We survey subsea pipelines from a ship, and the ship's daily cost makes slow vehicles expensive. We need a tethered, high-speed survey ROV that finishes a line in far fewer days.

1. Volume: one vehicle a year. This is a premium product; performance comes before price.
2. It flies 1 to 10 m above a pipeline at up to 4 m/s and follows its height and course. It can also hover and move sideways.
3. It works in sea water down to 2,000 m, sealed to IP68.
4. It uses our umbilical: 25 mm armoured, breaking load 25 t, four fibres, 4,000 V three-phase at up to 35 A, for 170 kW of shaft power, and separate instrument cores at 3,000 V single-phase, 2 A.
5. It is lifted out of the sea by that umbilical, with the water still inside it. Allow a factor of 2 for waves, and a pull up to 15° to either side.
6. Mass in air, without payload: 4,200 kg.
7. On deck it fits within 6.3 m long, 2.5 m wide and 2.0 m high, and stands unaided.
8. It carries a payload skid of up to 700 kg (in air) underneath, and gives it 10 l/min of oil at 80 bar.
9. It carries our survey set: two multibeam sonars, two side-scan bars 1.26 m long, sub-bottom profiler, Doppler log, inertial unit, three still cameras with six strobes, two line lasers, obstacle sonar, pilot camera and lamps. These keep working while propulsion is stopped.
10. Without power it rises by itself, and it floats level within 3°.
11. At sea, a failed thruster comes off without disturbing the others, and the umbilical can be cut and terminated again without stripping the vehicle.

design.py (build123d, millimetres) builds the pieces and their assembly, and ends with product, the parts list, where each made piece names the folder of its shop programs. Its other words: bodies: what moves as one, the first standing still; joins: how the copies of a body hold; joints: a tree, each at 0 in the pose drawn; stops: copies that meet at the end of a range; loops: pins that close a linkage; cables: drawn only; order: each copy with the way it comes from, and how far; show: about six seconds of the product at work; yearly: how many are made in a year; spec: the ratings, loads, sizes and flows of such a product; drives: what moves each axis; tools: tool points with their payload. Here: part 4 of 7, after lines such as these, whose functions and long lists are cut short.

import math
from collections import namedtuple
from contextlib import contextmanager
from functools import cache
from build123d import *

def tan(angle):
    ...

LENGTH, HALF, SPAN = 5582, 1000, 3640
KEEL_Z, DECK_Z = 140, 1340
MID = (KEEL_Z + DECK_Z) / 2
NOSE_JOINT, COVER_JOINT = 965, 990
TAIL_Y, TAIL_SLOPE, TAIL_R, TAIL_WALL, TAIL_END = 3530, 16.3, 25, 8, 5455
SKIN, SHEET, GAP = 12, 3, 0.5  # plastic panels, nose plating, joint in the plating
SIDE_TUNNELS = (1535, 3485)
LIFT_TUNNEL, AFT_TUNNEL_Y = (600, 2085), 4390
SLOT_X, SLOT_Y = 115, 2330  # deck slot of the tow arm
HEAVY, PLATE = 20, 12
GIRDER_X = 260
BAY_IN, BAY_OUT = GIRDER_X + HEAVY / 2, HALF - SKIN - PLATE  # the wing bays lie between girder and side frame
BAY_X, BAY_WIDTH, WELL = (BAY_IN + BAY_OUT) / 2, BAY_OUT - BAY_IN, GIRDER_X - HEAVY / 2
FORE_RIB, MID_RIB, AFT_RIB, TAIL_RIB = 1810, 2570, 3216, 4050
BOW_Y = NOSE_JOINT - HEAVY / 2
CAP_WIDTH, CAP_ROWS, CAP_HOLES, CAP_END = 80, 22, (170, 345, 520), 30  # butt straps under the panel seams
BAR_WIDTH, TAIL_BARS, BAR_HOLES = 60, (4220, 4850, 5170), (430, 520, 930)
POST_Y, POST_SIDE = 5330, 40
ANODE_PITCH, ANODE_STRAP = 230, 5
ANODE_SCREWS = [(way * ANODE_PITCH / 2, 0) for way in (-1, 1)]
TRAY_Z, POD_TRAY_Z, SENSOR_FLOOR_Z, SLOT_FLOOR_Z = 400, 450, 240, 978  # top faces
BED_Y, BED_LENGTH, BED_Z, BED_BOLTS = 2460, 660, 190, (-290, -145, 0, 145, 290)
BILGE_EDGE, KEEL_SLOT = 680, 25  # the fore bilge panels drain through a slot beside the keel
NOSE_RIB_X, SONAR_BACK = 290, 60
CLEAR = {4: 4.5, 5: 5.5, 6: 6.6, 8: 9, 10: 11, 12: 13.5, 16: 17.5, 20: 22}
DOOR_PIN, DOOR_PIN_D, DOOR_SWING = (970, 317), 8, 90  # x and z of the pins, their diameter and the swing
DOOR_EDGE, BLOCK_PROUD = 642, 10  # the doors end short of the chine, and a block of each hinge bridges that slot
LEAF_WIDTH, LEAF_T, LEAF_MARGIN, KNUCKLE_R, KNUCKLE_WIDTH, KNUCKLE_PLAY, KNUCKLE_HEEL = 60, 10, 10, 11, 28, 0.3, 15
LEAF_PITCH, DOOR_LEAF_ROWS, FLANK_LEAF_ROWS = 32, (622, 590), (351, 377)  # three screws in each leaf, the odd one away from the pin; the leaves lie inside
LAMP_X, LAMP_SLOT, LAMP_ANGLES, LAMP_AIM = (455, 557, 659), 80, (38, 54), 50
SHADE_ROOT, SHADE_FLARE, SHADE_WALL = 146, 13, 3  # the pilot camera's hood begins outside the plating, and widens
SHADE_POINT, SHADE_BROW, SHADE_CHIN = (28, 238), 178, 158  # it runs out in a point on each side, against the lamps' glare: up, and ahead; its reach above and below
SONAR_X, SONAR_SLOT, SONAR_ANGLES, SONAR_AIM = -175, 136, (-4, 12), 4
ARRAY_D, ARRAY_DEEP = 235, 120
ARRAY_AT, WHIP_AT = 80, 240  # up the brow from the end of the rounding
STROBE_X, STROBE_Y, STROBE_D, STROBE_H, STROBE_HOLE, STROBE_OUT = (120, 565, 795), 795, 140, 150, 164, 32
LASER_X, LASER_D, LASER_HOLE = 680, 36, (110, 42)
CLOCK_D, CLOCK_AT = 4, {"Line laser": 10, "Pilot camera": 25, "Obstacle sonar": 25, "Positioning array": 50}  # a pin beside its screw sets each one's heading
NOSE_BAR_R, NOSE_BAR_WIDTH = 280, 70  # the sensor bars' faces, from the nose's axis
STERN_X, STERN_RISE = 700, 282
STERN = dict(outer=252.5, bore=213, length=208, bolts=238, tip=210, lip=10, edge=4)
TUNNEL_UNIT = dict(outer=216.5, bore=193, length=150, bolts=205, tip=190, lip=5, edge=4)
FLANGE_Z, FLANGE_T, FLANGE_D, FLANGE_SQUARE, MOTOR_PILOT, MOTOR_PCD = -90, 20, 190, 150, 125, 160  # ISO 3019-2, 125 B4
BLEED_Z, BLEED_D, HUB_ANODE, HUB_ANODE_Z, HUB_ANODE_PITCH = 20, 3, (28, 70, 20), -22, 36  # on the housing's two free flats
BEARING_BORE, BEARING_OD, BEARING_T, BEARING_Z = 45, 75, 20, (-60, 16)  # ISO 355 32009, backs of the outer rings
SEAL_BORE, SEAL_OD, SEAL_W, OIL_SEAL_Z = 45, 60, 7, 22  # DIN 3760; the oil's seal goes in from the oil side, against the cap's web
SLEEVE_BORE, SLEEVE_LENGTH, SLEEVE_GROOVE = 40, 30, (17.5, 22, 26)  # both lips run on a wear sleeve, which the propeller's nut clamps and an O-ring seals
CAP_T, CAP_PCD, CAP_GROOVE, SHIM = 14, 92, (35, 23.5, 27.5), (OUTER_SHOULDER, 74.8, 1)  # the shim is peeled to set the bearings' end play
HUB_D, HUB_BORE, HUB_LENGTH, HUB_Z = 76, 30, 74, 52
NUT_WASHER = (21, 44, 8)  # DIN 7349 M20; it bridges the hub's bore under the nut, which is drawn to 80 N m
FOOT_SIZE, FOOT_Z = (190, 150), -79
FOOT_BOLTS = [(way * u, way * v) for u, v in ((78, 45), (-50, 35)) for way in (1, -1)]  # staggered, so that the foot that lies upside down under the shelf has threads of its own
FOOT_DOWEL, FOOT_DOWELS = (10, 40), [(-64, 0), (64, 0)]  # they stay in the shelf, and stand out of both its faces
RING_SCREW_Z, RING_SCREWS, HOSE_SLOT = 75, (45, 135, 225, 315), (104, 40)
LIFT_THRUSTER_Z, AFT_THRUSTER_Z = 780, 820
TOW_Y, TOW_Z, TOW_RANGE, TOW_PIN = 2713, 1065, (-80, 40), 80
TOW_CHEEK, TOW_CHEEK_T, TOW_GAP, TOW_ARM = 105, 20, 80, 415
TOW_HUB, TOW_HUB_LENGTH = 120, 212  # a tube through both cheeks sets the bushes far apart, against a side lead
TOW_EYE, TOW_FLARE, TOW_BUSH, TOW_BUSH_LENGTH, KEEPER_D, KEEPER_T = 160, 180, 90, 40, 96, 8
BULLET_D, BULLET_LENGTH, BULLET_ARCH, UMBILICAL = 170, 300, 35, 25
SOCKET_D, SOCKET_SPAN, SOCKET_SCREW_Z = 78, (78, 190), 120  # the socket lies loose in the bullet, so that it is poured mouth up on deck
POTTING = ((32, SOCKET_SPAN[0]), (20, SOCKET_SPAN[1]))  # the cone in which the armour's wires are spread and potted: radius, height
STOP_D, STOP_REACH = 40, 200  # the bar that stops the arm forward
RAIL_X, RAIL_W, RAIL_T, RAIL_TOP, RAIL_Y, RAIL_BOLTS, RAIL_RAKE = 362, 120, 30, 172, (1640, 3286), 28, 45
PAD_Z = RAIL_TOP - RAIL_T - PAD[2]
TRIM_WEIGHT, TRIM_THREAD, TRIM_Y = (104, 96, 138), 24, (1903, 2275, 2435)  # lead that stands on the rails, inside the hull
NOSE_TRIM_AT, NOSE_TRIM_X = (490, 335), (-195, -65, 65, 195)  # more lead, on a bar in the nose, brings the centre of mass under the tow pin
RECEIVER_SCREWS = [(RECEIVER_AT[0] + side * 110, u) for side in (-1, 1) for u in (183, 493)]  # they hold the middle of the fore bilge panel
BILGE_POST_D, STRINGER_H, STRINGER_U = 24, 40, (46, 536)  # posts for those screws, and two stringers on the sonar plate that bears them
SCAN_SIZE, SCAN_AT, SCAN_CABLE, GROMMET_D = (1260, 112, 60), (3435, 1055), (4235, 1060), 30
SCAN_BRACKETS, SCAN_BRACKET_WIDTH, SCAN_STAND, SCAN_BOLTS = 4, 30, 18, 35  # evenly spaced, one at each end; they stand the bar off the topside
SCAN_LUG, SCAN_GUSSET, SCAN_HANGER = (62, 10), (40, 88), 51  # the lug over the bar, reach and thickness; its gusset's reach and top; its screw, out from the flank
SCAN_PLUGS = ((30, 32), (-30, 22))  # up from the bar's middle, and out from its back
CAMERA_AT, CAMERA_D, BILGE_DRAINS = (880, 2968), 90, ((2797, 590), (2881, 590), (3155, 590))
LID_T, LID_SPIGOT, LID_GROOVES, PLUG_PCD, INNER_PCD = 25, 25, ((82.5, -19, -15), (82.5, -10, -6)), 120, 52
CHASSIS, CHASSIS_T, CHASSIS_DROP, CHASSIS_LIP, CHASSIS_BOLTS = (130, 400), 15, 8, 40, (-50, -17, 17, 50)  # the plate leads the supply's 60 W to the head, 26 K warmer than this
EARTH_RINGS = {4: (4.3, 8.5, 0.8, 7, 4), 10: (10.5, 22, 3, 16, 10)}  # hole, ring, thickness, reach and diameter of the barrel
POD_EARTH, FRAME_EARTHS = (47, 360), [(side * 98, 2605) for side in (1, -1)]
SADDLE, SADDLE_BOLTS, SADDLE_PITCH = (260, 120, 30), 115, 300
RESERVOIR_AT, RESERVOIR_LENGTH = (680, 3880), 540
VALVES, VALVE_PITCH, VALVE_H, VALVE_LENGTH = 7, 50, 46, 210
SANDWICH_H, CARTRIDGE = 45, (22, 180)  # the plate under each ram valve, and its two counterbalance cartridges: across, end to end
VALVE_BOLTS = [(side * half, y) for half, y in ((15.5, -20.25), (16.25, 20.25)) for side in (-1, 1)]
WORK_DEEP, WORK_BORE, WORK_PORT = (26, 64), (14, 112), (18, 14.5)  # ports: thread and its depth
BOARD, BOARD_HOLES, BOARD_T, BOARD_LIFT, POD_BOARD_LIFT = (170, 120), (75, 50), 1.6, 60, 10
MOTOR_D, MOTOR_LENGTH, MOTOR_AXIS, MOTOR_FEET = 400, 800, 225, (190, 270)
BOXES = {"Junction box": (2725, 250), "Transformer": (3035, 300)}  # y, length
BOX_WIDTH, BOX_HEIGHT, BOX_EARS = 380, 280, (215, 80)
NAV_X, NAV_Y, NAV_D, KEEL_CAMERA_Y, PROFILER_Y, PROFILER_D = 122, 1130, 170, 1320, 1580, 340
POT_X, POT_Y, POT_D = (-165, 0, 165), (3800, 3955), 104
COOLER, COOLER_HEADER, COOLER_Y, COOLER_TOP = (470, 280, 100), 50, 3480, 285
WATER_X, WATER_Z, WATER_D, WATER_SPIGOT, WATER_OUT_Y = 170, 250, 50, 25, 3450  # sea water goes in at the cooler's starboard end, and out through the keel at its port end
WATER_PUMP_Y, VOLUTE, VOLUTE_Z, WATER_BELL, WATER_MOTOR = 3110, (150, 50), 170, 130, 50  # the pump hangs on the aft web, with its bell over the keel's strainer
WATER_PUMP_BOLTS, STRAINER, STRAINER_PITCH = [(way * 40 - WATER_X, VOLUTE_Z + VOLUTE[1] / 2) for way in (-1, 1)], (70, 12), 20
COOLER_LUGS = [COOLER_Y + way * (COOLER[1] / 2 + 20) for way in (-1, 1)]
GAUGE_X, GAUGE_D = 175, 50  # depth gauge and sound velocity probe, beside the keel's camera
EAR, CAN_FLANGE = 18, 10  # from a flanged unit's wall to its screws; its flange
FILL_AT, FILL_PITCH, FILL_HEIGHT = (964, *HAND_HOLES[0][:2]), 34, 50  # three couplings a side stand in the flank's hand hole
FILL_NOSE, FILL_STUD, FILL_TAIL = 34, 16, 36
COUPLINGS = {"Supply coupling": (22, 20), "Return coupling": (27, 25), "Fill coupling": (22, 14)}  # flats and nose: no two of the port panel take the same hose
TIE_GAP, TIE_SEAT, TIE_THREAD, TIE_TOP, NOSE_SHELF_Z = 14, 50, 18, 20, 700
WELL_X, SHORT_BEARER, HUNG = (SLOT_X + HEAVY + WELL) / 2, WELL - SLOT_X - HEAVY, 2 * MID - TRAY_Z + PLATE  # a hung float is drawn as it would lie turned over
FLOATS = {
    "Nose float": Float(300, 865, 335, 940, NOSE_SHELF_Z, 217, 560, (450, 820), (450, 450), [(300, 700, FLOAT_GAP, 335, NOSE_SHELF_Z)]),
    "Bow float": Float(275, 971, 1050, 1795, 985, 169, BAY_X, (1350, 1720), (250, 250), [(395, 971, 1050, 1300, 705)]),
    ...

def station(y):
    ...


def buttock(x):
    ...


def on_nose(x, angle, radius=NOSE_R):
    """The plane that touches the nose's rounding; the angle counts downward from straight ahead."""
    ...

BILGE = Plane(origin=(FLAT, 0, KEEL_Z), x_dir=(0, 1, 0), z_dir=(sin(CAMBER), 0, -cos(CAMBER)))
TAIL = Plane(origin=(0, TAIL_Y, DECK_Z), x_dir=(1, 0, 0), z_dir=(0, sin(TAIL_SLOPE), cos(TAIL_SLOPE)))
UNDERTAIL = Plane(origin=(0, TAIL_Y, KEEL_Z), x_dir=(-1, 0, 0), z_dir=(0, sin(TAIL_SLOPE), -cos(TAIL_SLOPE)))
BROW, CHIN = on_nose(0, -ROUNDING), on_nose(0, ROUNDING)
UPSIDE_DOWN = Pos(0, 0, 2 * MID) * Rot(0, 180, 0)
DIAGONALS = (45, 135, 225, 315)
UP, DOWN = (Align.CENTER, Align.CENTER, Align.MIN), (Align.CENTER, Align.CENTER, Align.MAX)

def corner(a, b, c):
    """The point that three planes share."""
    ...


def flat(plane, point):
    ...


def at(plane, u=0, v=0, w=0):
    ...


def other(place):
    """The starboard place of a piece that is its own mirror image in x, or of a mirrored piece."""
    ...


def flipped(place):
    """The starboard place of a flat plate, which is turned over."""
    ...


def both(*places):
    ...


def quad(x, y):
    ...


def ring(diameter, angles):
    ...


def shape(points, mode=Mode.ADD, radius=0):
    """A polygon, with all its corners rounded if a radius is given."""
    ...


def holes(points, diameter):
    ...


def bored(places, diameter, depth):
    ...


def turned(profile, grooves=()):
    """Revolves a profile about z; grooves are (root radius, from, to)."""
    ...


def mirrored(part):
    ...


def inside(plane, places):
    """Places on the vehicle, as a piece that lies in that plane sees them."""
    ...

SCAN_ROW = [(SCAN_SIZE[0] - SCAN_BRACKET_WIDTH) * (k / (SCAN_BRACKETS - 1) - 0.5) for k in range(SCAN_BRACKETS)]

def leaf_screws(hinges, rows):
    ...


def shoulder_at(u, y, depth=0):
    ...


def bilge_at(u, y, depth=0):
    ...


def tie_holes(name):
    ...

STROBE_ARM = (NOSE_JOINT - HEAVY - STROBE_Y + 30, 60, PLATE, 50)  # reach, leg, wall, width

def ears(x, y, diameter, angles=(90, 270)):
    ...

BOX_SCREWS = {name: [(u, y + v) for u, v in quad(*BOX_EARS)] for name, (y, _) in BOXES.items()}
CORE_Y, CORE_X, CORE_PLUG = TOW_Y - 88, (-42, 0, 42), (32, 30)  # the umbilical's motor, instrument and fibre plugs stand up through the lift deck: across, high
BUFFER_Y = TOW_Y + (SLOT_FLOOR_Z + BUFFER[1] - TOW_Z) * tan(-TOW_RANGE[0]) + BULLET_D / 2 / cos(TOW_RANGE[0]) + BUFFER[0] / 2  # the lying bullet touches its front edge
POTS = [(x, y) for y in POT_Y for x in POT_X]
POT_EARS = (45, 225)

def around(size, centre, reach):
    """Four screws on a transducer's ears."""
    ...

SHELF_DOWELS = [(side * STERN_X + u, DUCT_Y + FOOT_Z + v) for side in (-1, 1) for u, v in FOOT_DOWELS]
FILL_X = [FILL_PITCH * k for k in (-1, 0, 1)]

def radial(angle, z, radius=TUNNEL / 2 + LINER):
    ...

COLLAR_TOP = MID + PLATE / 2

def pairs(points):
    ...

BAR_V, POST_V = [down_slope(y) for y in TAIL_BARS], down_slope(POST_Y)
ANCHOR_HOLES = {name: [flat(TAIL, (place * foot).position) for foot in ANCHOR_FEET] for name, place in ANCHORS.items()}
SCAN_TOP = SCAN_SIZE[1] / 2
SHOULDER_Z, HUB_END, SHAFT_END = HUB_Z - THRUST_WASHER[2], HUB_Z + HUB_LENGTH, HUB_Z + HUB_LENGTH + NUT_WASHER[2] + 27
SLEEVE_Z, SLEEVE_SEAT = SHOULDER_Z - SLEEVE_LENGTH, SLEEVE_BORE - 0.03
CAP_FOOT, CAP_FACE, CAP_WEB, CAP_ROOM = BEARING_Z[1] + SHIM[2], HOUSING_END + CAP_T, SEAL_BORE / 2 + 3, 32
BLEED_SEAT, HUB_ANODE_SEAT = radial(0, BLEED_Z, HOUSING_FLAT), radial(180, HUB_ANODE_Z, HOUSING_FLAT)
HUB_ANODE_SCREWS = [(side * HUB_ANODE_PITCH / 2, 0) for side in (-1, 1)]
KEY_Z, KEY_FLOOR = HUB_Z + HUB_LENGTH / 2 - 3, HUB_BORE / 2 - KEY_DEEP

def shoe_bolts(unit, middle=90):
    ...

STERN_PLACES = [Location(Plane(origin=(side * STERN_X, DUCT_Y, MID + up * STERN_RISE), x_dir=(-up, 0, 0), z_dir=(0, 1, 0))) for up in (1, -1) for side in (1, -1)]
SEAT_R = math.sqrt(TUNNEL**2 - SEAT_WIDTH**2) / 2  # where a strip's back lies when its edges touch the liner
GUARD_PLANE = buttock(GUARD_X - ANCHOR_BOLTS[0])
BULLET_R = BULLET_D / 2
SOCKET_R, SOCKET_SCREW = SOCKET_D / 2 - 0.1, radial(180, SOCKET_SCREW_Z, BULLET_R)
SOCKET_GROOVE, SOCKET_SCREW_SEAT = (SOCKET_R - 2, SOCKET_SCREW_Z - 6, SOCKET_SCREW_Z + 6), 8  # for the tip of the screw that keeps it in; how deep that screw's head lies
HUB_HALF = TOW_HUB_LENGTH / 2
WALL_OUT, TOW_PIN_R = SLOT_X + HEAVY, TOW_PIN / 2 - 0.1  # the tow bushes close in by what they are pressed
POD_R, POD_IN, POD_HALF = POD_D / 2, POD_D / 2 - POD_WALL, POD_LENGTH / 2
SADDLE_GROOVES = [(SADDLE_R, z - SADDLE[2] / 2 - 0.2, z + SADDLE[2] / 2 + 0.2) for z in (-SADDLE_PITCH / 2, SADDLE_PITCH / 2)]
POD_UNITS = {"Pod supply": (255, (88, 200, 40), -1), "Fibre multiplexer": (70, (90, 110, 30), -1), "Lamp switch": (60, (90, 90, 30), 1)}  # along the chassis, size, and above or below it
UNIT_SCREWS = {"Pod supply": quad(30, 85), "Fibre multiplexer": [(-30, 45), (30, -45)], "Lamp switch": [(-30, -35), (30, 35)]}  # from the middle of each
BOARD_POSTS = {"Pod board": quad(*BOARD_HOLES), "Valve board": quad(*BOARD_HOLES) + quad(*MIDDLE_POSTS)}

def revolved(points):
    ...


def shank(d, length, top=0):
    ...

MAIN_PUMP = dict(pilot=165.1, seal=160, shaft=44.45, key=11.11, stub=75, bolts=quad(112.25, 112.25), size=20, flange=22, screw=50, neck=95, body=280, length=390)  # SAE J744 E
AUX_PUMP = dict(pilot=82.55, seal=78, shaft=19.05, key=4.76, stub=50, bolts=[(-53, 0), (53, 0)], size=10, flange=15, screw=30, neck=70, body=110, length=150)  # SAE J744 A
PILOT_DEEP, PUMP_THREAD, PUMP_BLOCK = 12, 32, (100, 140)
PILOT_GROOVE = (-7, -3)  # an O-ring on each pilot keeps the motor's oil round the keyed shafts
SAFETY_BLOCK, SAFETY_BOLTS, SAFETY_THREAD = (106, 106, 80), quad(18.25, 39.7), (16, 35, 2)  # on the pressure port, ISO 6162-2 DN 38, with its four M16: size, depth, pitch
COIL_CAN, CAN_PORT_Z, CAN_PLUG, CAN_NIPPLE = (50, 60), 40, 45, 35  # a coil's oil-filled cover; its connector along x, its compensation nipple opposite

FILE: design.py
SAFETY_CAN = Pos(0, -SAFETY_BLOCK[1] / 2, SAFETY_BLOCK[2] / 2) * Rot(90, 0, 0)
JOURNAL_D, ROTOR_D, ROTOR_LENGTH = 70, 220, 540
PUMP_SEATS = [Pos(0, side * MOTOR_LENGTH / 2, MOTOR_AXIS) * Rot(-90 * side, 0, 0) for side in (1, -1)]


def make_power_motor():
    half, r = MOTOR_LENGTH / 2, MOTOR_D / 2
    with BuildPart() as motor:
        with BuildSketch(Plane.XY.offset(MOTOR_AXIS)):
            shape([(0, -half), (r - 15, -half), (r, 15 - half), (r, 90 - half), (r - 12, 90 - half), (r - 12, half - 90), (r, half - 90), (r, half - 15), (r - 15, half), (0, half)])
        revolve(axis=Axis((0, 0, MOTOR_AXIS), (0, 1, 0)))
        with Locations(*[(0, side * MOTOR_FEET[1]) for side in (-1, 1)]):
            Box(2 * MOTOR_FEET[0] + 60, 70, 20, align=UP)
            Box(260, 50, MOTOR_AXIS - 100, align=UP)
        with Locations((0, 120, MOTOR_AXIS + r - 25)):
            Box(140, 160, 45, align=UP)  # terminal box
        bored([(x, y, 20) for x, y in quad(*MOTOR_FEET)], CLEAR[12], 20)
        for seat, pump in zip(PUMP_SEATS, (MAIN_PUMP, AUX_PUMP)):
            bored([seat], pump["pilot"], PILOT_DEEP)
            with Locations(seat):  # the O-ring's lead-in
                Cone(pump["pilot"] / 2, pump["pilot"] / 2 + 1, 2, align=DOWN, mode=Mode.SUBTRACT)
            bored([seat * Pos(x, y) for x, y in pump["bolts"]], pump["size"], PUMP_THREAD)
        bored(PUMP_SEATS[:1], JOURNAL_D + 0.1, MOTOR_LENGTH)
        bored([PUMP_SEATS[0] * Pos(0, 0, ROTOR_LENGTH / 2 - half + 0.1)], ROTOR_D + 2, ROTOR_LENGTH + 0.2)
    return motor.part


def make_power_motor_rotor():
    with BuildPart() as rotor:
        with Locations(Pos(0, 0, MOTOR_AXIS) * Rot(90, 0, 0)):
            Cylinder(JOURNAL_D / 2, MOTOR_LENGTH - 2 * PILOT_DEEP)
            Cylinder(ROTOR_D / 2, ROTOR_LENGTH)
        for seat, pump in zip(PUMP_SEATS, (MAIN_PUMP, AUX_PUMP)):  # a keyed socket in each end
            bored([seat], pump["shaft"] + 0.02, pump["stub"] + 5)
            with Locations(seat):
                Box(pump["shaft"] / 2 + pump["key"] / 2, pump["key"] + 0.02, pump["stub"] + 5, align=(Align.MIN, Align.CENTER, Align.MAX), mode=Mode.SUBTRACT)
    return rotor.part


def pump_ports(pump):
    return [Pos(side * pump["body"] / 4, pump["body"] / 6, pump["length"] + 20) for side in (1, -1)]


def pump_can(pump):
    return Pos(0, -0.65 * pump["body"], 0.6 * pump["length"]) * Rot(90, 0, 0) * Rot(0, 0, 180 * (pump is MAIN_PUMP))


def coil_can(seat):
    with Locations(seat):
        Cylinder(COIL_CAN[0] / 2, COIL_CAN[1], align=UP)
    for turn, radius, reach in ((0, 9, CAN_PLUG), (180, 5, CAN_NIPPLE)):
        with Locations(seat * radial(turn, CAN_PORT_Z, 0)):
            Cylinder(radius, reach, align=UP)


def make_pump(pump):
    pilot, groove, (z0, z1) = pump["pilot"] / 2 - 0.03, pump["seal"] / 2, PILOT_GROOVE
    with BuildPart() as unit:
        revolved([(0, -10), (pilot, -10), (pilot, z0), (groove, z0), (groove, z1), (pilot, z1), (pilot, 0), (0.45 * pump["pilot"], 0), (0.45 * pump["pilot"], pump["neck"]), (0, pump["neck"])])
        with BuildSketch():
            RectangleRounded(2 * pump["bolts"][-1][0] + 40, max(2 * pump["bolts"][-1][1] + 40, 95), 19)
            holes(pump["bolts"], CLEAR[pump["size"]])
        extrude(amount=pump["flange"])
        with BuildSketch(Plane.XY.offset(pump["neck"])):
            RectangleRounded(pump["body"], pump["body"], pump["body"] / 4)
        extrude(amount=pump["length"] - pump["neck"])
        with Locations(*pump_ports(pump)):
            Box(0.38 * pump["body"], 0.38 * pump["body"], 20, align=DOWN)  # pressure and suction ports
        with Locations((0, -pump["body"] / 2, 0.6 * pump["length"])):
            Box(0.3 * pump["body"], 0.3 * pump["body"], 0.5 * pump["length"])  # the controller
        coil_can(pump_can(pump))
        if pump is MAIN_PUMP:
            bored([pump_ports(pump)[0] * Pos(x, y) for x, y in SAFETY_BOLTS], *SAFETY_THREAD[:2])
        bored([(0, 0, PUMP_BLOCK[1])], pump["shaft"] + 0.1, PUMP_BLOCK[1] + 10)
        bored([(0, 0, PUMP_BLOCK[1] + 0.1)], 0.6 * pump["body"] + 2, PUMP_BLOCK[1] - PUMP_BLOCK[0] + 0.2)
    return unit.part


def make_pump_shaft(pump):  # with its key and its cylinder block
    r, block = pump["shaft"] / 2, 0.3 * pump["body"]
    with BuildPart() as shaft:
        revolved([(0, -pump["stub"]), (r, -pump["stub"]), (r, PUMP_BLOCK[0]), (block, PUMP_BLOCK[0]), (block, PUMP_BLOCK[1]), (0, PUMP_BLOCK[1])])
        with Locations((0, 0, -pump["stub"])):
            Box(r + 0.45 * pump["key"], pump["key"], pump["stub"] - PILOT_DEEP - 2, align=(Align.MIN, Align.CENTER, Align.MIN))
    return shaft.part


def make_safety_block():
    with BuildPart() as block:
        Box(*SAFETY_BLOCK, align=UP)
        coil_can(SAFETY_CAN)  # over the unloading valve's coil and the pressure sensor
        bored([(x, y, SAFETY_BLOCK[2]) for x, y in SAFETY_BOLTS], CLEAR[SAFETY_THREAD[0]], SAFETY_BLOCK[2])
    return block.part


def make_oil_cooler():
    width, length, high = COOLER
    with BuildPart() as cooler:
        Box(*COOLER, align=DOWN)
        with BuildSketch():
            for y in COOLER_LUGS:
                with Locations((0, y - COOLER_Y - math.copysign(8, y - COOLER_Y))):
                    Rectangle(width, 56)
            holes([(0, y - COOLER_Y) for y in COOLER_LUGS], CLEAR[12])
        extrude(amount=-6)
        for spigot, reach in ((Pos(-WATER_X, -length / 2, WATER_Z - COOLER_TOP) * Rot(90, 0, 0), WATER_SPIGOT), (Pos(WATER_X, WATER_OUT_Y - COOLER_Y, -high) * OVER, COOLER_TOP - high - KEEL_Z - 1)):
            with Locations(spigot):
                Cylinder(WATER_D / 2, reach, align=UP)
                Cylinder(WATER_D / 2 - 2, reach, align=UP, mode=Mode.SUBTRACT)
    return cooler.part


WATER_PUMP_REACH = AFT_RIB - HEAVY / 2 - WATER_PUMP_Y
WATER_PUMP_THREADS = [Pos(x + WATER_X, WATER_PUMP_REACH, z - VOLUTE_Z) * Rot(-90, 0, 0) for x, z in WATER_PUMP_BOLTS]


def make_water_pump():  # bell, volute and gear motor on one upright axis; its foot and its outlet look aft
    r, high, bell, mouth = VOLUTE[0] / 2, VOLUTE[1], WATER_BELL / 2, KEEL_Z + SKIN + 1 - VOLUTE_Z
    with BuildPart() as pump:
        revolved([(0, 0), (bell - 15, 0), (bell - 3, mouth), (bell, mouth), (bell, 0), (r, 0), (r, high), (0, high)])
        Box(110, WATER_PUMP_REACH, high, align=(Align.CENTER, Align.MIN, Align.MIN))
        with Locations((0, 0, high)):
            Box(WATER_MOTOR, WATER_MOTOR, WATER_MOTOR, align=UP)
        with Locations((0, 50, high)):
            Box(WATER_D + 6, 30, WATER_Z - VOLUTE_Z - high + WATER_D / 2 + 3, align=UP)
        with Locations(Pos(0, WATER_PUMP_REACH, WATER_Z - VOLUTE_Z) * Rot(90, 0, 0)):
            Cylinder(WATER_D / 2, 40, align=UP)
            Cylinder(WATER_D / 2 - 2, 40, align=UP, mode=Mode.SUBTRACT)
        bored(WATER_PUMP_THREADS, 8, 18)
    return pump.part


def make_valve():
    with BuildPart() as valve:
        Box(VALVE_H, 64, VALVE_H, align=UP)
        with Locations(Pos(0, 0, VALVE_H / 2) * Rot(90, 0, 0)):
            Cylinder(18, VALVE_LENGTH)  # the two solenoids
        bored([(x, y, VALVE_H) for x, y in VALVE_BOLTS], CLEAR[5], VALVE_H)
    return valve.part


def make_counterbalance_plate():  # ISO 4401-03 on both faces
    with BuildPart() as plate:
        Box(VALVE_H, 90, SANDWICH_H, align=UP)
        with Locations(Pos(0, 0, SANDWICH_H / 2) * Rot(90, 0, 0)):
            Cylinder(CARTRIDGE[0] / 2, CARTRIDGE[1])
        bored([(x, y, SANDWICH_H) for x, y in VALVE_BOLTS], CLEAR[5], SANDWICH_H)
    return plate.part


def make_oil_box(name):
    length = BOXES[name][1]
    with BuildPart() as box:
        with BuildSketch():
            RectangleRounded(BOX_WIDTH, length, 25)
        extrude(amount=-BOX_HEIGHT)
        with BuildSketch():
            RectangleRounded(2 * BOX_EARS[0] + 36, length, 15)
            holes(quad(*BOX_EARS), CLEAR[10])
        extrude(amount=-PLATE)
        with Locations(*[Pos(0, y, -190) * Rot(0, 90, 0) for y in (-60, 0, 60)]):
            Cylinder(16, BOX_WIDTH + 30)  # cable penetrators, three a side
        if name == "Junction box":
            with Locations(*[(x, CORE_Y - BOXES[name][0]) for x in CORE_X]):
                Cylinder(CORE_PLUG[0] / 2, CORE_PLUG[1], align=UP)
    return box.part


def make_flanged_can(diameter, angles, below, above, dome, window=0):
    """A round unit whose flange lies under a plate; below and above count from the plate's underside."""
    r, reach = diameter / 2, diameter + 2 * EAR
    with BuildPart() as can:
        revolved([(0, -below), (r - 4, -below), (r, 4 - below), (r, above - dome - 3), (r - dome - 3, above), (12, above), (12, above + 25), (0, above + 25)])
        with BuildSketch():
            Circle(reach / 2 + 12) if len(angles) > 2 else SlotOverall(reach + 24, diameter + 6, rotation=angles[0])
            holes(ring(reach, angles), CLEAR[8])
        extrude(amount=-CAN_FLANGE)
        if window:
            bored([Pos(0, 0, -below) * Rot(180, 0, 0)], window, 4)
    return can.part


COMPENSATOR_RELIEF, COMPENSATOR_PLUG = -31, 31  # fore and aft of its nipple, on its top


def make_compensator():
    top = CANS["Compensator"][3]
    can = make_flanged_can(*CANS["Compensator"])
    with BuildPart() as unit:
        add(can)
        bored([(0, COMPENSATOR_RELIEF, top)], *WORK_PORT)
        with Locations((0, COMPENSATOR_PLUG, top)):
            Cylinder(9, 25, align=UP)  # the level sensor's connector
    return unit.part


def make_socket_resin():
    with BuildPart() as resin:
        revolved([*[(r - 0.03, z) for r, z in POTTING], *[(UMBILICAL / 2 + 0.1, z) for _, z in POTTING[::-1]]])
    return resin.part


def make_trim_weight():
    with BuildPart() as weight:
        with BuildSketch():
            RectangleRounded(*TRIM_WEIGHT[:2], 6)
        extrude(amount=-TRIM_WEIGHT[2])
        bored([(0, 0)], 10, TRIM_THREAD)
    return weight.part


HINGE_PLANE = Plane(at(station(0), *DOOR_PIN))  # x outboard and y up, from a door hinge's pin
LEAF_BACK = BAY_OUT - DOOR_PIN[0]
FLANK_LEAF_THREADS = inside(HINGE_PLANE, [at(buttock(BAY_OUT), y, z) for y, z in leaf_screws([0], FLANK_LEAF_ROWS)])
DOOR_LEAF_THREADS = inside(HINGE_PLANE, [bilge_at(u, y, SKIN) for y, u in leaf_screws([0], DOOR_LEAF_ROWS)])


def make_flank_leaf():
    """The half of a door hinge that lies behind the side frame: two knuckles, and the pin."""
    room = KNUCKLE_R + KNUCKLE_PLAY
    with BuildPart() as leaf:
        with BuildSketch():
            Circle(KNUCKLE_R)
            with Locations((LEAF_BACK, 0)):
                Rectangle(LEAF_T, FLANK_LEAF_ROWS[1] + LEAF_MARGIN - DOOR_PIN[1], align=(Align.MAX, Align.MIN))
        extrude(amount=LEAF_WIDTH / 2, both=True)
        Box(2 * room, 2 * room, KNUCKLE_WIDTH + 2 * KNUCKLE_PLAY, mode=Mode.SUBTRACT)
        Cylinder(DOOR_PIN_D / 2 - 0.04, LEAF_WIDTH + 4)
        bored(FLANK_LEAF_THREADS, 6, LEAF_T)
    return leaf.part

def make_door_leaf():
    """The half that lies behind the door, with a block beside its edge; its knuckle's heel stops the open door."""
    on_door = lambda u, depth: flat(HINGE_PLANE, bilge_at(u, 0, depth).position)
    end, edge, back = DOOR_LEAF_ROWS[1] - LEAF_MARGIN, DOOR_EDGE + 1, SKIN + LEAF_T
    with BuildPart() as leaf:
        with BuildSketch() as section:
            shape([on_door(u, depth) for u, depth in ((end, SKIN), (edge, SKIN), (edge, -BLOCK_PROUD), (BILGE_EDGE, -BLOCK_PROUD), (BILGE_EDGE, back), (end, back))])
            fillet(section.vertices().sort_by(Axis.Y)[0], BLOCK_PROUD - 2)
        extrude(amount=LEAF_WIDTH / 2, both=True)
        with BuildSketch():
            Circle(KNUCKLE_R)
            shape([on_door(BILGE_EDGE, SKIN / 2), on_door(BILGE_EDGE, -BLOCK_PROUD), (0, -KNUCKLE_R), (0, KNUCKLE_R / 2)])
            shape([(0, -KNUCKLE_R), (KNUCKLE_HEEL, -KNUCKLE_R), (KNUCKLE_HEEL, -LEAF_BACK), (0, -LEAF_BACK)])
            holes([(0, 0)], DOOR_PIN_D)
        extrude(amount=KNUCKLE_WIDTH / 2, both=True)
        bored(DOOR_LEAF_THREADS, 6, LEAF_T)
    return leaf.part


def make_anode():
    with BuildPart() as anode:
        with BuildSketch():  # the strap that is bolted on
            Rectangle(ANODE_PITCH + 26, 25)
            holes(ANODE_SCREWS, CLEAR[8])
        extrude(amount=ANODE_STRAP)
        with BuildSketch():
            RectangleRounded(200, 60, 15)
        extrude(amount=30, taper=10)
    return anode.part


def make_hub_anode():
    width, length, high = HUB_ANODE
    with BuildPart() as anode:
        with BuildSketch():
            SlotOverall(length, width)
            holes(HUB_ANODE_SCREWS, CLEAR[6])
        extrude(amount=high)
        bored([(x, y, high) for x, y in HUB_ANODE_SCREWS], 12, high - 8)
    return anode.part


RESERVOIR_RELIEF = Pos(0, POD_R + 4, 215) * Rot(-90, 0, 0)  # a boss on top of its oil end, for the relief and bleed valve


def make_reservoir():
    half = RESERVOIR_LENGTH / 2
    with BuildPart() as tank:
        turned([(0, -half), (POD_R, -half, 10), (POD_R, half, 10), (0, half)], SADDLE_GROOVES)
        with Locations((0, 0, half), (0, 60, half)):
            Cylinder(20, 12, align=UP)
        with Locations(RESERVOIR_RELIEF):
            Cylinder(18, 12, align=DOWN)
        bored([RESERVOIR_RELIEF], *WORK_PORT)
    return tank.part


def make_pod_unit(name):
    _, size, way = POD_UNITS[name]
    with BuildPart() as unit:
        Box(*size, align=UP)
        bored([(way * u, v, size[2]) for u, v in UNIT_SCREWS[name]], CLEAR[4], size[2])
    return unit.part


def make_head(diameter, length, nose, recess, pin=0):
    """A lamp or sensor on one M10 screw, looking along z; its lens sits in the recess."""
    r = diameter / 2
    with BuildPart() as head:
        revolved([(0, 0), (0.72 * r, 0), (0.8 * r, 0.08 * r), (0.8 * r, 0.3 * length), (r, 0.3 * length + 0.2 * r), (r, length), (0, length)])
        fillet(head.faces().sort_by(Axis.Z)[-1].edges(), 1.5 * nose)
        bored([Rot(180, 0, 0)], 10, 22)
        if pin:
            with Locations((pin, 0)):
                Cylinder(CLOCK_D / 2 - 0.01, 8, align=DOWN)
        if recess:
            bored([(0, 0, length)], recess, 4)
    return head.part


def make_pilot_camera():
    diameter, length, nose, recess, _ = HEADS["Pilot camera"]
    body, r, (up, reach) = make_head(diameter, length, nose, recess, CLOCK_AT["Pilot camera"]), diameter / 2, SHADE_POINT
    wide = r + (reach - SHADE_ROOT) * tan(SHADE_FLARE)
    with BuildPart() as camera:
        revolved([(r - 1, SHADE_ROOT), (r + SHADE_WALL, SHADE_ROOT), (wide + SHADE_WALL, reach), (wide, reach), (r, SHADE_ROOT + 8), (r - 1, SHADE_ROOT + 8)])
        with BuildSketch(Plane.YZ) as petal:
            shape([(-diameter, 0), (diameter, 0), (diameter, SHADE_BROW), (r + 8, SHADE_BROW), (up, reach + 6), (0, length), (-r, SHADE_CHIN), (-diameter, SHADE_CHIN)])
            fillet(petal.vertices().sort_by(Axis.Y)[-1], 6)
            fillet(petal.vertices().sort_by_distance((0, length))[0], 60)
        extrude(amount=diameter, both=True, mode=Mode.INTERSECT)
        add(body)
    return camera.part


def make_lens(diameter, rise):
    r = diameter / 2 - 0.05
    with BuildPart() as lens:
        with BuildSketch(Plane.XZ):
            with BuildLine():
                Polyline((0, rise), (0, -4), (r, -4), (r, 0))
                TangentArc((0, rise), (r, 0), tangent=(1, 0))
            make_face()
        revolve(axis=Axis.Z)
    return lens.part


def make_transducer(size, reach):
    with BuildPart() as unit:
        with BuildSketch():
            RectangleRounded(size[0], size[1], 18)
        extrude(amount=SONAR_BACK + size[2])
        chamfer(unit.faces().sort_by(Axis.Z)[-1].edges(), 5)
        bolts = around(size, (0, 0), reach)
        with BuildSketch():
            with Locations(*[(0, y) for _, y in bolts[:2]]):
                SlotOverall(2 * bolts[-1][0] + 20, 24)
            holes(bolts, CLEAR[8])
        extrude(amount=8)
        Cylinder(14, 25, align=DOWN)
    return unit.part


SCAN_THREADS = [Pos(u, SCAN_TOP, SCAN_HANGER - SCAN_STAND) * Rot(-90, 0, 0) for u in SCAN_ROW]


def make_port_side_scan():
    length, high, thick = SCAN_SIZE
    with BuildPart() as bar:
        with BuildSketch(Plane.YZ):
            shape([(-high / 2, 0), (high / 2, 0), (high / 2, thick), (-high / 2, thick - 22)], radius=6)
        extrude(amount=length / 2, both=True)
        bored(SCAN_THREADS, 8, 18)
        with Locations(*[Pos(length / 2, v, w) * Rot(0, 90, 0) for v, w in SCAN_PLUGS]):  # one for each of its two frequencies
            Cylinder(15, 70, align=UP)
    return bar.part


def make_starboard_side_scan():
    return mirrored(make_port_side_scan())


def make_whip(length, lean):
    with BuildPart() as whip:
        revolved([*shank(8, 28), (13, 0), (13, 12), (7, 30), (0, 30)])
        with Locations(Pos(0, 0, 24) * Rot(lean, 0, 0)):
            Cylinder(2.5, length, align=UP)
    return whip.part


# ================================================================ where the copies go, what joins them, and in what order
PLACES, JOINS, ORDER, JOINTS, STOPS, LOOPS, DRIVES = {}, [], [], [], [], [], []
BODIES, BENCH = {"hull": []}, [ORDER]
PORT, STARBOARD, AFT, FORE, ABOVE, BELOW = (1, 0, 0), (-1, 0, 0), (0, 1, 0), (0, -1, 0), (0, 0, 1), (0, 0, -1)
SIDES = {"Port": 1, "Starboard": -1}
OVER = Rot(180, 0, 0)
GROUNDED = Pos(0, 0, -PAD_Z)  # every place is lowered, so that the pads stand on the floor


def xyz(vector, digits=3):
    return [round(c, digits) + 0.0 for c in Vector(vector)]


def grounded(point, digits=3):
    return xyz(Vector(point) + GROUNDED.position, digits)


def heading(place, way=ABOVE):
    """A direction of a place, as the vehicle sees it."""
    return xyz((place * Pos(way)).position - place.position, 6)


def sided(side, place, turn=other):
    return place if side > 0 else turn(place)


def lay(name, *places, body=None, to=(), by="weld"):
    """Adds copies of a piece, each joined to the copies in `to`, and gives their names."""
    first = len(PLACES.setdefault(name, []))
    PLACES[name] += [GROUNDED * place for place in places]
    copies = [f"{name}-{first + k + 1}" for k in range(len(places))]
    JOINS.extend([copy, mate, by] for copy in copies for mate in to)
    if body:
        BODIES.setdefault(body, []).extend(copies)
    return copies


def put(copies, way=None, travel=100, path=None):
    step = {"path": [xyz(move) for move in path]} if path else {"from": xyz(way, 6), "travel": travel} if way else {}
    BENCH[-1].append({"put": copies, **step})


def fit(name, place, way=None, travel=100, **words):
    """One copy, in a step of its own; it comes along its own z unless a way is given."""
    copy = lay(name, place, **words)
    put(copy, (way or heading(place)) if BENCH[-1] else None, travel)
    return copy[0]


def fasten(name, places, travel=45, **words):
    """Screws, nuts and fittings come along their own z; those that point the same way share a step."""
    steps = {}
    for copy, place in zip(lay(name, *places, **words), places):
        steps.setdefault(tuple(heading(place)), []).append(copy)
    for way, copies in steps.items():
        put(copies, way, travel)
    return sum(steps.values(), [])


def fasten_round(name, place, travel, *onward):
    """A screw that has to be brought round a corner to its hole."""
    put(lay(name, place), path=[Vector(heading(place)) * travel, *onward])


@contextmanager
def aside(name, way=None, travel=100, path=None):
    """What is fitted in this block is built on the bench, and goes in as one."""
    BENCH.append([])
    yield
    steps = BENCH.pop()
    BENCH[-1].append({"group": name, "steps": steps})
    put(["@" + name], way, travel, path)


def on(place, points, w=0):
    return [place * Pos(u, v, w) for u, v in points]


def hinge(name, parent, child, place, way=ABOVE, **words):
    JOINTS.append({"name": name, "type": "hinge", "on": parent, "moves": child, "at": grounded(place.position), "axis": heading(place, way), **words})


# ---------------------------------------------------------------- the welded frame
def shelf(top, x=0, y=0):
    return Pos(x, y, top - PLATE / 2)


def liner_place(y, way):
    return Location(Plane(origin=(0, y, MID), x_dir=ABOVE, z_dir=way))


def weld_well():
    """The two girders and all that lies between them."""
    girder = fit("Girder", at(buttock(GIRDER_X)))
    across = {name: fit(name, place, STARBOARD, 200, to=[girder]) for name, place in (
        ("Fore web", at(station(FORE_RIB))), ("Lift web", at(station(MID_RIB))), ("Aft web", at(station(AFT_RIB))), ("Tail web", at(station(TAIL_RIB))),
        ("Lift deck", shelf(SLOT_FLOOR_Z)), ("Sensor floor", shelf(SENSOR_FLOOR_Z)), ("Filter floor", shelf(TRAY_Z)), ("Tail collar", shelf(COLLAR_TOP)))}
    bearers = [fit("Centre bearer", Pos(0, y, f.base), STARBOARD, 200, to=[girder]) for f in FLOATS.values() if f.tie_x == 0 for y in f.ties]
    bearers += [fit("Centre bearer", Pos(0, y, COOLER_TOP + HEAVY), STARBOARD, 200, to=[girder]) for y in COOLER_LUGS]
    bearers.append(fit("Stay bearer", at(TAIL, 0, ANCHOR_HOLES["stay"][0][1], -SKIN), STARBOARD, 200, to=[girder]))
    second = fit("Girder", at(buttock(-GIRDER_X)), STARBOARD, 200, to=[*across.values(), *bearers])
    floor = fit("Slot floor", shelf(SLOT_FLOOR_Z), ABOVE, 400, to=[across["Aft web"], across["Tail web"]])
    walls = [fit("Slot wall", at(buttock(side * (SLOT_X + HEAVY / 2))), ABOVE, 400, to=[floor, *(across[name] for name in ("Lift deck", "Lift web", "Aft web"))]) for side in SIDES.values()]
    fit("Tow stop", TOW_PIVOT * Rot(TOW_RANGE[1], 0, 0) * Pos(0, -(TOW_CHEEK + STOP_D) / 2, STOP_REACH) * Rot(0, 90, 0), ABOVE, 400, to=walls)
    for side, wall, beam in zip(SIDES.values(), walls, (girder, second)):
        put(lay("Short bearer", *[Pos(side * WELL_X, y, f.base) for f in FLOATS.values() if f.tie_x == WELL_X for y in f.ties], to=[wall, beam]), ABOVE, 400)
    upright = Rot(0, 0, 90)
    fit("Aft upper liner", Pos(0, AFT_TUNNEL_Y, COLLAR_TOP) * upright, ABOVE, 500, to=[across["Tail collar"]])
    fit("Aft lower liner", Pos(0, AFT_TUNNEL_Y, COLLAR_TOP - PLATE) * upright * OVER, BELOW, 500, to=[across["Tail collar"]])
    return {1: girder, -1: second}


def weld_wing(side, girder):
    """Ribs, trays and bars of one wing bay, and the side frame that closes it."""
    out, turn = (side, 0, 0), Rot(0, 0, 90 - 90 * side)
    ribs = {y: fit(name, sided(side, at(station(y)), flipped), out, 200, to=[girder]) for name, y in (("Wing rib", FORE_RIB), ("Mid rib", MID_RIB), ("Wing rib", AFT_RIB), ("Tail rib", TAIL_RIB))}
    trays = [fit(name, sided(side, shelf(top), flipped), out, 200, to=[girder]) for name, top in (("Pod tray", POD_TRAY_Z), ("Valve tray", TRAY_Z), ("Oil tray", TRAY_Z), ("Wing collar", COLLAR_TOP))]
    bars = [fit("Wing bearer", Pos(side * BAY_X, y, f.base), out, 200, to=[girder]) for f in FLOATS.values() if f.tie_x == BAY_X and f.base != COLLAR_TOP for y in f.ties]
    bars += [fit("Tail bar", at(slope, way * side * BAY_X, v, -SKIN) * Rot(0, 0, 90 - 90 * way * side), out, 200, to=[girder]) for slope, way in ((TAIL, 1), (UNDERTAIL, -1)) for v in BAR_V]
    frame = fit("Side frame", at(buttock(side * (BAY_OUT + PLATE / 2))), out, 200, to=[*ribs.values(), *trays, *bars])
    fit("Guard bracket", at(buttock(side * GUARD_PLANE.origin.X)), ABOVE, to=[ribs[TAIL_RIB]])
    for y in (FORE_RIB, AFT_RIB):
        fit("Butt strap", sided(side, bilge_at(CAP_HOLES[1], y, SKIN + PLATE / 2) * Rot(0, 0, 90)), to=[ribs[y]])
    fit("Short bearer", Pos(side * tie_holes("Corner float")[0][0], FLOATS["Corner float"].ties[0], FLOATS["Corner float"].base), ABOVE, 400, to=[frame])
    tunnel = Pos(side * LIFT_TUNNEL[0], LIFT_TUNNEL[1], COLLAR_TOP) * turn
    fit("Upper liner", tunnel, ABOVE, 600, to=[trays[-1]])
    fit("Lower liner", tunnel * Pos(0, 0, -PLATE) * OVER, BELOW, 600, to=[trays[-1]])
    plate = fit("Sonar plate", sided(side, at(BILGE, w=-SONAR_BACK - PLATE / 2), flipped), FORE, 900, to=[ribs[FORE_RIB]])
    for u in STRINGER_U:
        fit("Sonar stringer", sided(side, bilge_at(u, (NOSE_JOINT + FORE_RIB - HEAVY / 2) / 2, SONAR_BACK + PLATE)), FORE, 900, to=[plate])
    fasten("Bilge post", [sided(side, bilge_at(u, y, SKIN)) for y, u in RECEIVER_SCREWS], 60, to=[plate])
    return dict(frame=frame, plate=plate, oil_tray=trays[2])


def hull_bottom(x):
    return max(corner(plane, buttock(abs(x)), station(STROBE_Y)).Z for plane in (CHIN, BILGE))


def strobe_seat(x):
    """No lens stands lower than the keel rails."""
    return Pos(x, STROBE_Y, max(hull_bottom(x) - STROBE_OUT, RAIL_TOP - RAIL_T) + STROBE_H) * OVER


def weld_ring_seats(thruster, upper, lower):
    here, seats = THRUSTERS[thruster][0], []
    for angle in RING_SCREWS:
        place = here * Rot(0, 0, angle) * Pos(SEAT_R, 0, 0)
        seats += lay("Ring seat", place, to=[upper if place.position.Z > MID else lower])
    put(seats, heading(here), 1100)


def weld_frame():
    girders = weld_well()
    wings = {side: weld_wing(side, girders[side]) for side in SIDES.values()}
    frames = [wing["frame"] for wing in wings.values()]
    for side, wing in wings.items():
        fit("Fill panel", sided(side, FILL_FACE), ABOVE, 600, to=[wing["oil_tray"]])
    for name, y, (thruster, place) in zip(("Bow trough", "Aft trough"), SIDE_TUNNELS, SIDE_LINERS.items()):
        trough = fit(name, liner_place(y, PORT), PORT, 2 * HALF, to=frames)
        weld_ring_seats(thruster, fit("Tunnel roof", place, PORT, 2 * HALF, to=[*frames, trough]), trough)
    for thruster, liner in (("port lift", "Upper liner-1"), ("starboard lift", "Upper liner-2"), ("aft lift", "Aft upper liner-1")):
        weld_ring_seats(thruster, liner, liner)
    tail = fit("Tail shelf", Pos(0, 0, MID), AFT, 300, to=[*frames, *girders.values()])
    fit("Tail edge", at(buttock(0), TAIL_END + TAIL_R, MID), AFT, to=[tail])
    for turn in (Location(), UPSIDE_DOWN):
        fasten("Skin post", [turn * Pos(x, POST_Y, MID + HEAVY / 2) for x, _ in pairs([(x, 0) for x in BAR_HOLES[1:]])], 100, to=[tail])
    bow = fit("Bow bulkhead", at(station(BOW_Y)), FORE, to=[*frames, *girders.values(), "Sensor floor-1", *(wing["plate"] for wing in wings.values())])
    y = NOSE_JOINT + CAP_WIDTH / 2
    fasten("Butt strap", both(shoulder_at(CAP_HOLES[1], y, SKIN + PLATE / 2), bilge_at(CAP_HOLES[1], y, SKIN + PLATE / 2) * Rot(0, 0, 90)), 100, to=[bow])
    ribs = [fit("Nose rib", at(buttock(side * NOSE_RIB_X)), FORE, to=[bow]) for side in SIDES.values()]
    for side, rib in zip(SIDES.values(), ribs):
        fit("Nose shelf", sided(side, Pos(0, 0, NOSE_SHELF_Z - HEAVY / 2), flipped), ABOVE, 600, to=[rib, bow])
    fit("Lamp bar", at(on_nose(0, LAMP_AIM, NOSE_BAR_R)), PORT, 1100, to=ribs)
    fasten("Sensor bar", [SONAR_BAR, ARRAY_BAR], 200, to=ribs)
    fit("Trim bar", TRIM_BAR, BELOW, 200, to=ribs)
    for x, _ in pairs([(x, 0) for x in (*STROBE_X, LASER_X)]):
        top = strobe_seat(x).position.Z + STROBE_ARM[2]
        fit("Strobe bracket", Location(Plane(origin=(x, NOSE_JOINT - HEAVY, top), x_dir=FORE, z_dir=PORT)), BELOW, 200, to=[bow])


TOW_PIVOT = Pos(0, TOW_Y, TOW_Z)
SIDE_LINERS = {"bow tunnel": liner_place(SIDE_TUNNELS[0], PORT), "aft tunnel": liner_place(SIDE_TUNNELS[1], STARBOARD)}
FILL_FACE = at(buttock(FILL_AT[0]), *FILL_AT[1:])
SONAR_BAR, ARRAY_BAR = at(on_nose(0, SONAR_AIM, NOSE_BAR_R)), at(BROW, 0, ARRAY_AT, -ARRAY_DEEP)
TRIM_BAR = Pos(0, *NOSE_TRIM_AT)


# ---------------------------------------------------------------- tow arm
def fit_tow_arm():
    pivot = TOW_PIVOT * at(buttock(0))
    buffer = fit("Tow buffer", Pos(0, BUFFER_Y, SLOT_FLOOR_Z), travel=400)
    with aside("tow arm", ABOVE, 400):
        bullet = fit("Bullet", TOW_PIVOT * Pos(0, 0, TOW_ARM), body="tow arm")
        cheeks = [fit("Tow cheek", pivot * Pos(0, 0, side * (TOW_GAP + TOW_CHEEK_T) / 2), BELOW, body="tow arm", to=[bullet]) for side in SIDES.values()]
        hub = fit("Tow hub", pivot, travel=TOW_HUB_LENGTH, body="tow arm", to=cheeks)  # every seam of the arm is bevelled, welded through and dye-tested
        for turn in (0, 180):
            fit("Tow web", TOW_PIVOT * Rot(0, 0, turn) * at(station(-TOW_CHEEK / 2)), body="tow arm", to=[*cheeks, hub])
        for side in SIDES.values():
            fit("Tow bush", sided(side, pivot * Pos(0, 0, HUB_HALF)), body="tow arm", to=[hub], by="press")
    put(lay("Tow pin", pivot), path=[(WALL_OUT + GIRDER_X + HEAVY, 0, 0), (0, 0, 500)])  # down the wing bay, and in through the girder's window
    end = pivot * Pos(0, 0, -WALL_OUT) * OVER
    fit("Pin keeper", end, travel=30)
    fasten("Bolt M12x30", [end * Pos(0, 0, KEEPER_T)])
    hinge("tow", "hull", "tow arm", pivot, range=list(TOW_RANGE), holds_by="load")
    STOPS.extend({"joint": "tow", "at": angle, "between": pair} for angle, pair in zip(TOW_RANGE, ([bullet, buffer], [cheeks[0], "Tow stop-1"])))


def fit_termination():
    """The umbilical is led down through the bullet and out between the cheeks, and potted in its socket on a bench; the socket is then drawn back up. No other piece comes off for this."""
    bullet = TOW_PIVOT * Pos(0, 0, TOW_ARM)
    with aside("armour socket", path=[(0, 0, -SOCKET_SPAN[1] + BULLET_ARCH - 10), (0, -300, 0)]):
        socket = fit("Armour socket", bullet, body="tow arm")
        BENCH[-1].append({"put": lay("Socket resin", bullet, body="tow arm", to=[socket], by="glue"), "in_place": "poured"})
    fasten("Cap screw M10x40", [bullet * SOCKET_SCREW * Pos(0, 0, SOCKET_GROOVE[0] + 40 - BULLET_R)], body="tow arm")


# ---------------------------------------------------------------- thrusters
THRUSTERS = {  # place, and the motor's turn on its flange
    **{name: (place, 0) for name, place in zip(("upper port", "upper starboard", "lower starboard", "lower port"), (STERN_PLACES[k] for k in (0, 1, 3, 2)))},
    "bow tunnel": (SIDE_LINERS["bow tunnel"] * Rot(0, 0, -90), 90), "aft tunnel": (SIDE_LINERS["aft tunnel"] * Rot(0, 0, -90), -90),
    "port lift": (Pos(*LIFT_TUNNEL, LIFT_THRUSTER_Z), 180), "starboard lift": (Pos(-LIFT_TUNNEL[0], LIFT_TUNNEL[1], LIFT_THRUSTER_Z), 180),
    "aft lift": (Pos(0, AFT_TUNNEL_Y, AFT_THRUSTER_Z), 0)}
# At 70 l/min the valve takes 48 bar, its four drillings 16, the hoses 8, and galleries, mains and filters 8.
DISPLACEMENT, WORKING_BAR, LOST_BAR, RELIEF_BAR, THRUSTER_RPM = 56, 230, 80, 250, 1200  # cm3 a turn; the pump's setting; the loss at full flow


def fit_thruster(name):
    here, clock = THRUSTERS[name]
    stern, rotor = name.startswith(("upper", "lower")), name + " rotor"
    unit, ahead, behind = STERN if stern else TUNNEL_UNIT, heading(here), heading(here, BELOW)
    with aside(name + " thruster", *((heading(here, AFT), 300) if stern else (ahead, 1400))):
        housing = fit("Thruster housing", here)
        for turn, strut in ((0, "Stern vane" if stern else "Tunnel vane"), (180, "Pylon" if stern else "Tunnel vane")):
            arm = here * Rot(0, 0, turn)
            blade = fit(strut, arm * at(buttock(0)), heading(arm, AFT), to=[housing])
            fit("Stern shoe" if stern else "Tunnel shoe", arm, to=[blade])
        if stern:
            fit("Pylon foot", here * FOOT_SEAT, heading(here, FORE), to=[blade])
        for seat in (Pos(0, 0, BEARING_Z[0]), Pos(0, 0, BEARING_Z[1]) * OVER):
            cone = lay("Bearing cone", here * seat, body=rotor)
            put(lay("Bearing cup", here * seat, to=[housing], by="press") + cone, ahead, 200)
            if seat.position.Z < 0:
                shaft = fit("Propeller shaft", here, travel=150, body=rotor)
            JOINS.append([cone[0], shaft, "press"])
        fit("Bearing shim", here * Pos(0, 0, BEARING_Z[1]), travel=150)
        fit("Sleeve O-ring", here * Pos(0, 0, sum(SLEEVE_GROOVE[1:]) / 2), travel=150, body=rotor)
        fit("Wear sleeve", here * Pos(0, 0, SLEEVE_Z), travel=150, body=rotor)
        with aside(name + " seal cap", ahead, 160):
            cap = fit("Seal cap", here)
            fit("Shaft seal", here * Pos(0, 0, OIL_SEAL_Z + SEAL_W) * OVER, behind, 20, to=[cap], by="press")
            fit("Sea seal", here * Pos(0, 0, CAP_FACE - SEAL_W), ahead, 20, to=[cap], by="press")  # grease is pumped in between the two at one vent, until it leaves at the other
            fit("Cap O-ring", here * Pos(0, 0, sum(CAP_GROOVE[1:]) / 2), behind, 20)
        fasten("Cap screw M6x25", on(here, ring(CAP_PCD, DIAGONALS), CAP_FACE))
        fasten("Bleed screw", [here * BLEED_SEAT], 20)
        fit("Hub anode", here * HUB_ANODE_SEAT, travel=30)
        fasten("Cap screw M6x16", on(here * HUB_ANODE_SEAT, HUB_ANODE_SCREWS, 8), 30)
        fasten("Washer M30", [here * Pos(0, 0, SHOULDER_Z)], 120, body=rotor)
        fit("Key", here * at(buttock(KEY_FLOOR), 0, KEY_Z), travel=20, body=rotor)
        fit(("Right propeller" if "starboard" in name else "Left propeller") if stern else "Tunnel propeller", here * Pos(0, 0, HUB_Z + HUB_LENGTH / 2), travel=120, body=rotor)
        fasten("Washer M20", [here * Pos(0, 0, HUB_END)], body=rotor)
        fasten("Lock nut M20", [here * Pos(0, 0, HUB_END + NUT_WASHER[2])], body=rotor)
        fit("Stern duct" if stern else "Tunnel ring", here, travel=200)
        fasten("Cap screw M8x40", [here * Pos(x, y, -HEAVY) * OVER for middle in (90, 270) for x, y in shoe_bolts(unit, middle)])
        with aside(name + " motor", behind, 80):
            motor = lay("Thruster motor", here * Rot(0, 0, clock)) + lay("Thruster motor shaft", here, body=rotor)
            put(motor)
            fit("Motor O-ring", here * Pos(0, 0, FLANGE_Z + 4), travel=70)
        for x, y in ring(MOTOR_PCD, DIAGONALS):
            fasten_round("Bolt M12x40", here * Pos(x, y, FLANGE_Z - FLANGE_T) * OVER, 42, heading(here, (5 * x, 5 * y, 0)))
    for u, v in FOOT_BOLTS if stern else []:  # in from the side, under the motor
        foot = here * FOOT_SEAT
        fasten_round("Bolt M12x30", foot * Pos(u, v, PLATE), 35, heading(foot, (math.copysign(140, u) - u, 0, 0)), heading(foot, (0, 0, 600)))
    for screw in [] if stern else [here * radial(a, RING_SCREW_Z) for a in RING_SCREWS]:
        if name == "aft tunnel" and screw.position.Z > MID:
            fasten_round("Bolt M8x20", screw, 25, (-110, 0, 0), (0, 0, 500))
        elif name == "aft tunnel":  # between the cooler's bearers
            fasten_round("Bolt M8x20", screw, 25, (0, 0, -100), (0, COOLER_Y - screw.position.Y, 0), (0, 0, -500))
        else:
            fasten("Bolt M8x20", [screw], 25)
    hinge(name, "hull", rotor, here)
    rated, peak = (round(DISPLACEMENT * bar / (20 * math.pi) * 0.92) for bar in (WORKING_BAR - LOST_BAR, WORKING_BAR))
    DRIVES.append({"joint": name, "by": motor, "rated": rated, "peak": peak, "speed": 6 * THRUSTER_RPM})


FOOT_SEAT = Pos(0, HEAVY / 2 - STERN_RISE, FOOT_Z) * Rot(-90, 0, 0)


def fit_thrusters():
    fasten("Dowel 10x40", on(Pos(0, 0, MID), SHELF_DOWELS, -FOOT_DOWEL[1] / 2), to=["Tail shelf-1"], by="press")
    for name in THRUSTERS:
        fit_thruster(name)


# ---------------------------------------------------------------- power, oil and electronics
MOTOR_SEAT, POWER_WATTS, POWER_RPM = Pos(0, BED_Y, BED_Z), 170000, 1770
SAFETY_SEAT = MOTOR_SEAT * PUMP_SEATS[0] * pump_ports(MAIN_PUMP)[0]
UNDER_LIFT_DECK, UNDER_SENSOR_FLOOR, UNDER_TRAY = SLOT_FLOOR_Z - PLATE, SENSOR_FLOOR_Z - PLATE, TRAY_Z - PLATE
CANS = {  # diameter, ears, below and above the plate's underside, shoulder
    "Doppler log": (NAV_D, DIAGONALS, UNDER_SENSOR_FLOOR - KEEL_Z, 120, 0), "Inertial unit": (NAV_D, DIAGONALS, 20, 160, 0),
    "Still camera": (CAMERA_D, (0, 180), UNDER_SENSOR_FLOOR - KEEL_Z, 130, 0), "Sub-bottom profiler": (PROFILER_D, DIAGONALS, UNDER_SENSOR_FLOOR - KEEL_Z, 180, 30),
    "Oil filter": (POT_D, POT_EARS, 80, 250, 10), "Compensator": (POT_D, POT_EARS, 60, 520, 0),
    "Depth gauge": (GAUGE_D, (90, 270), 20, 150, 0), "Sound velocity probe": (GAUGE_D, (90, 270), UNDER_SENSOR_FLOOR - KEEL_Z, 150, 0)}

def hang_can(name, place):
    diameter, angles, below = CANS[name][:3]
    if name == "Compensator":
        with aside(f"compensator {len(PLACES.get(name, ())) + 1}", BELOW, 700):
            fit(name, place)
            fasten("Relief valve", [place * Pos(0, COMPENSATOR_RELIEF, CANS[name][3])], 20)
    else:
        put(lay(name, place) + (lay("Camera port", place * Pos(0, 0, -below) * OVER) if name == "Still camera" else []), BELOW, 600)
    fasten("Cap screw M8x20", [place * Pos(x, y, -CAN_FLANGE) * OVER for x, y in ears(0, 0, diameter, angles)])


def fit_earth(size, place, screw):
    fit(f"Earth ring M{size}", place, travel=20)
    fasten(screw, [place * Pos(0, 0, EARTH_RINGS[size][2])], 20)


def fit_power():
    for point in FRAME_EARTHS:  # on bright metal, with jointing compound in place of thread locker
        fit_earth(10, Pos(*point, SLOT_FLOOR_Z) * Rot(0, 0, 90), "Cap screw M10x12")
    for name, (y, _) in BOXES.items():
        fit(name, Pos(0, y, UNDER_LIFT_DECK), BELOW, 900)
        fasten("Cap screw M10x25", [Pos(x, y, UNDER_LIFT_DECK - PLATE) * OVER for x, y in BOX_SCREWS[name]])
    with aside("power unit", path=[(0, 0, -40), (0, -66, 0), (0, 0, -600)]):  # the main pump reaches through the aft web
        fit("Motor bed", MOTOR_SEAT * Pos(0, 0, -HEAVY / 2))
        motor = lay("Power motor", MOTOR_SEAT) + lay("Power motor rotor", MOTOR_SEAT, body="pump shafts")
        put(motor, ABOVE)
        fasten("Bolt M12x40", on(MOTOR_SEAT, quad(*MOTOR_FEET), 20))
        for name, pump, seat in zip(("Main pump", "Tool pump"), (MAIN_PUMP, AUX_PUMP), PUMP_SEATS):
            with aside(name.lower(), heading(seat)):
                put(lay(name, MOTOR_SEAT * seat) + lay(name + " shaft", MOTOR_SEAT * seat, body="pump shafts"))
                fit(name + " O-ring", MOTOR_SEAT * seat * Pos(0, 0, sum(PILOT_GROOVE) / 2), heading(seat, BELOW), pump["stub"])
            for bolt in on(MOTOR_SEAT * seat, pump["bolts"], pump["flange"]):
                fasten_round(f"Bolt M{pump['size']}x{pump['screw']}", bolt, pump["screw"] + 2, (8 * bolt.position.X, 0, 0))
    fasten("Cap screw M10x40", [MOTOR_SEAT * Pos(side * GIRDER_X, y, -HEAVY) * OVER for side in SIDES.values() for y in BED_BOLTS])
    put(lay("Safety block", SAFETY_SEAT), path=[(0, 130, 0), (0, 0, -500)])
    for bolt in on(SAFETY_SEAT, SAFETY_BOLTS, SAFETY_BLOCK[2]):
        fasten_round("Cap screw M16x110", bolt, 115, (0, 0, -500))
    fit("Water pump", Pos(-WATER_X, WATER_PUMP_Y, VOLUTE_Z), BELOW, 300)
    fasten("Bolt M8x35", [Pos(x, AFT_RIB + HEAVY / 2, z) * Rot(-90, 0, 0) for x, z in WATER_PUMP_BOLTS])
    fit("Oil cooler", Pos(0, COOLER_Y, COOLER_TOP), BELOW, 300)
    fasten("Bolt M12x25", [Pos(0, y, COOLER_TOP - 6) * OVER for y in COOLER_LUGS])
    hinge("pump drive", "hull", "pump shafts", MOTOR_SEAT * Pos(0, 0, MOTOR_AXIS), AFT)
    rated = round(POWER_WATTS / (POWER_RPM * math.pi / 30), -1)
    DRIVES.append({"joint": "pump drive", "by": motor, "rated": rated, "peak": 2 * rated, "speed": 6 * POWER_RPM})
    for x, y in POTS:
        hang_can("Compensator" if x else "Oil filter", Pos(x, y, UNDER_TRAY))
    for side, row in ((1, COUPLINGS), (-1, ["Fill coupling"] * len(FILL_X))):
        for name, x in zip(row, FILL_X):
            fasten(name, [sided(side, FILL_FACE * Pos(x, 0))], FILL_TAIL + 5)


def lying(side, centre, tray_top):
    """A cylinder across the vehicle in two pairs of saddles, with its z inboard and its y up."""
    return Location(Plane(origin=(side * centre[0], centre[1], tray_top + SADDLE[1]), x_dir=(0, -side, 0), z_dir=(-side, 0, 0)))


@contextmanager
def saddled(place):
    seats = [place * Pos(0, 0, way * SADDLE_PITCH / 2 + SADDLE[2] / 2) for way in (-1, 1)]
    put(lay("Saddle", *seats), ABOVE, 900)
    yield
    put(lay("Saddle", *[seat * Rot(0, 0, 180) for seat in seats]), ABOVE, 900)
    fasten("Cap screw M10x250", [seat * Pos(way * SADDLE_BOLTS, SADDLE[1], -SADDLE[2] / 2) * Rot(-90, 0, 0) for seat in seats for way in (-1, 1)], 260)


def fit_board(name, seat, spacer, lift, screw):
    posts = on(seat, BOARD_POSTS[name])
    fasten(spacer, posts, lift + 10)
    fit(name, seat * Pos(0, 0, lift), travel=30)
    fasten(screw, [post * Pos(0, 0, lift + BOARD_T) for post in posts], lift + 20)


def pod_chassis_place(pod):
    return pod * Pos(0, -CHASSIS_DROP, POD_HALF - LID_SPIGOT - CHASSIS[1]) * Rot(0, 0, 180) * Rot(90, 0, 0)
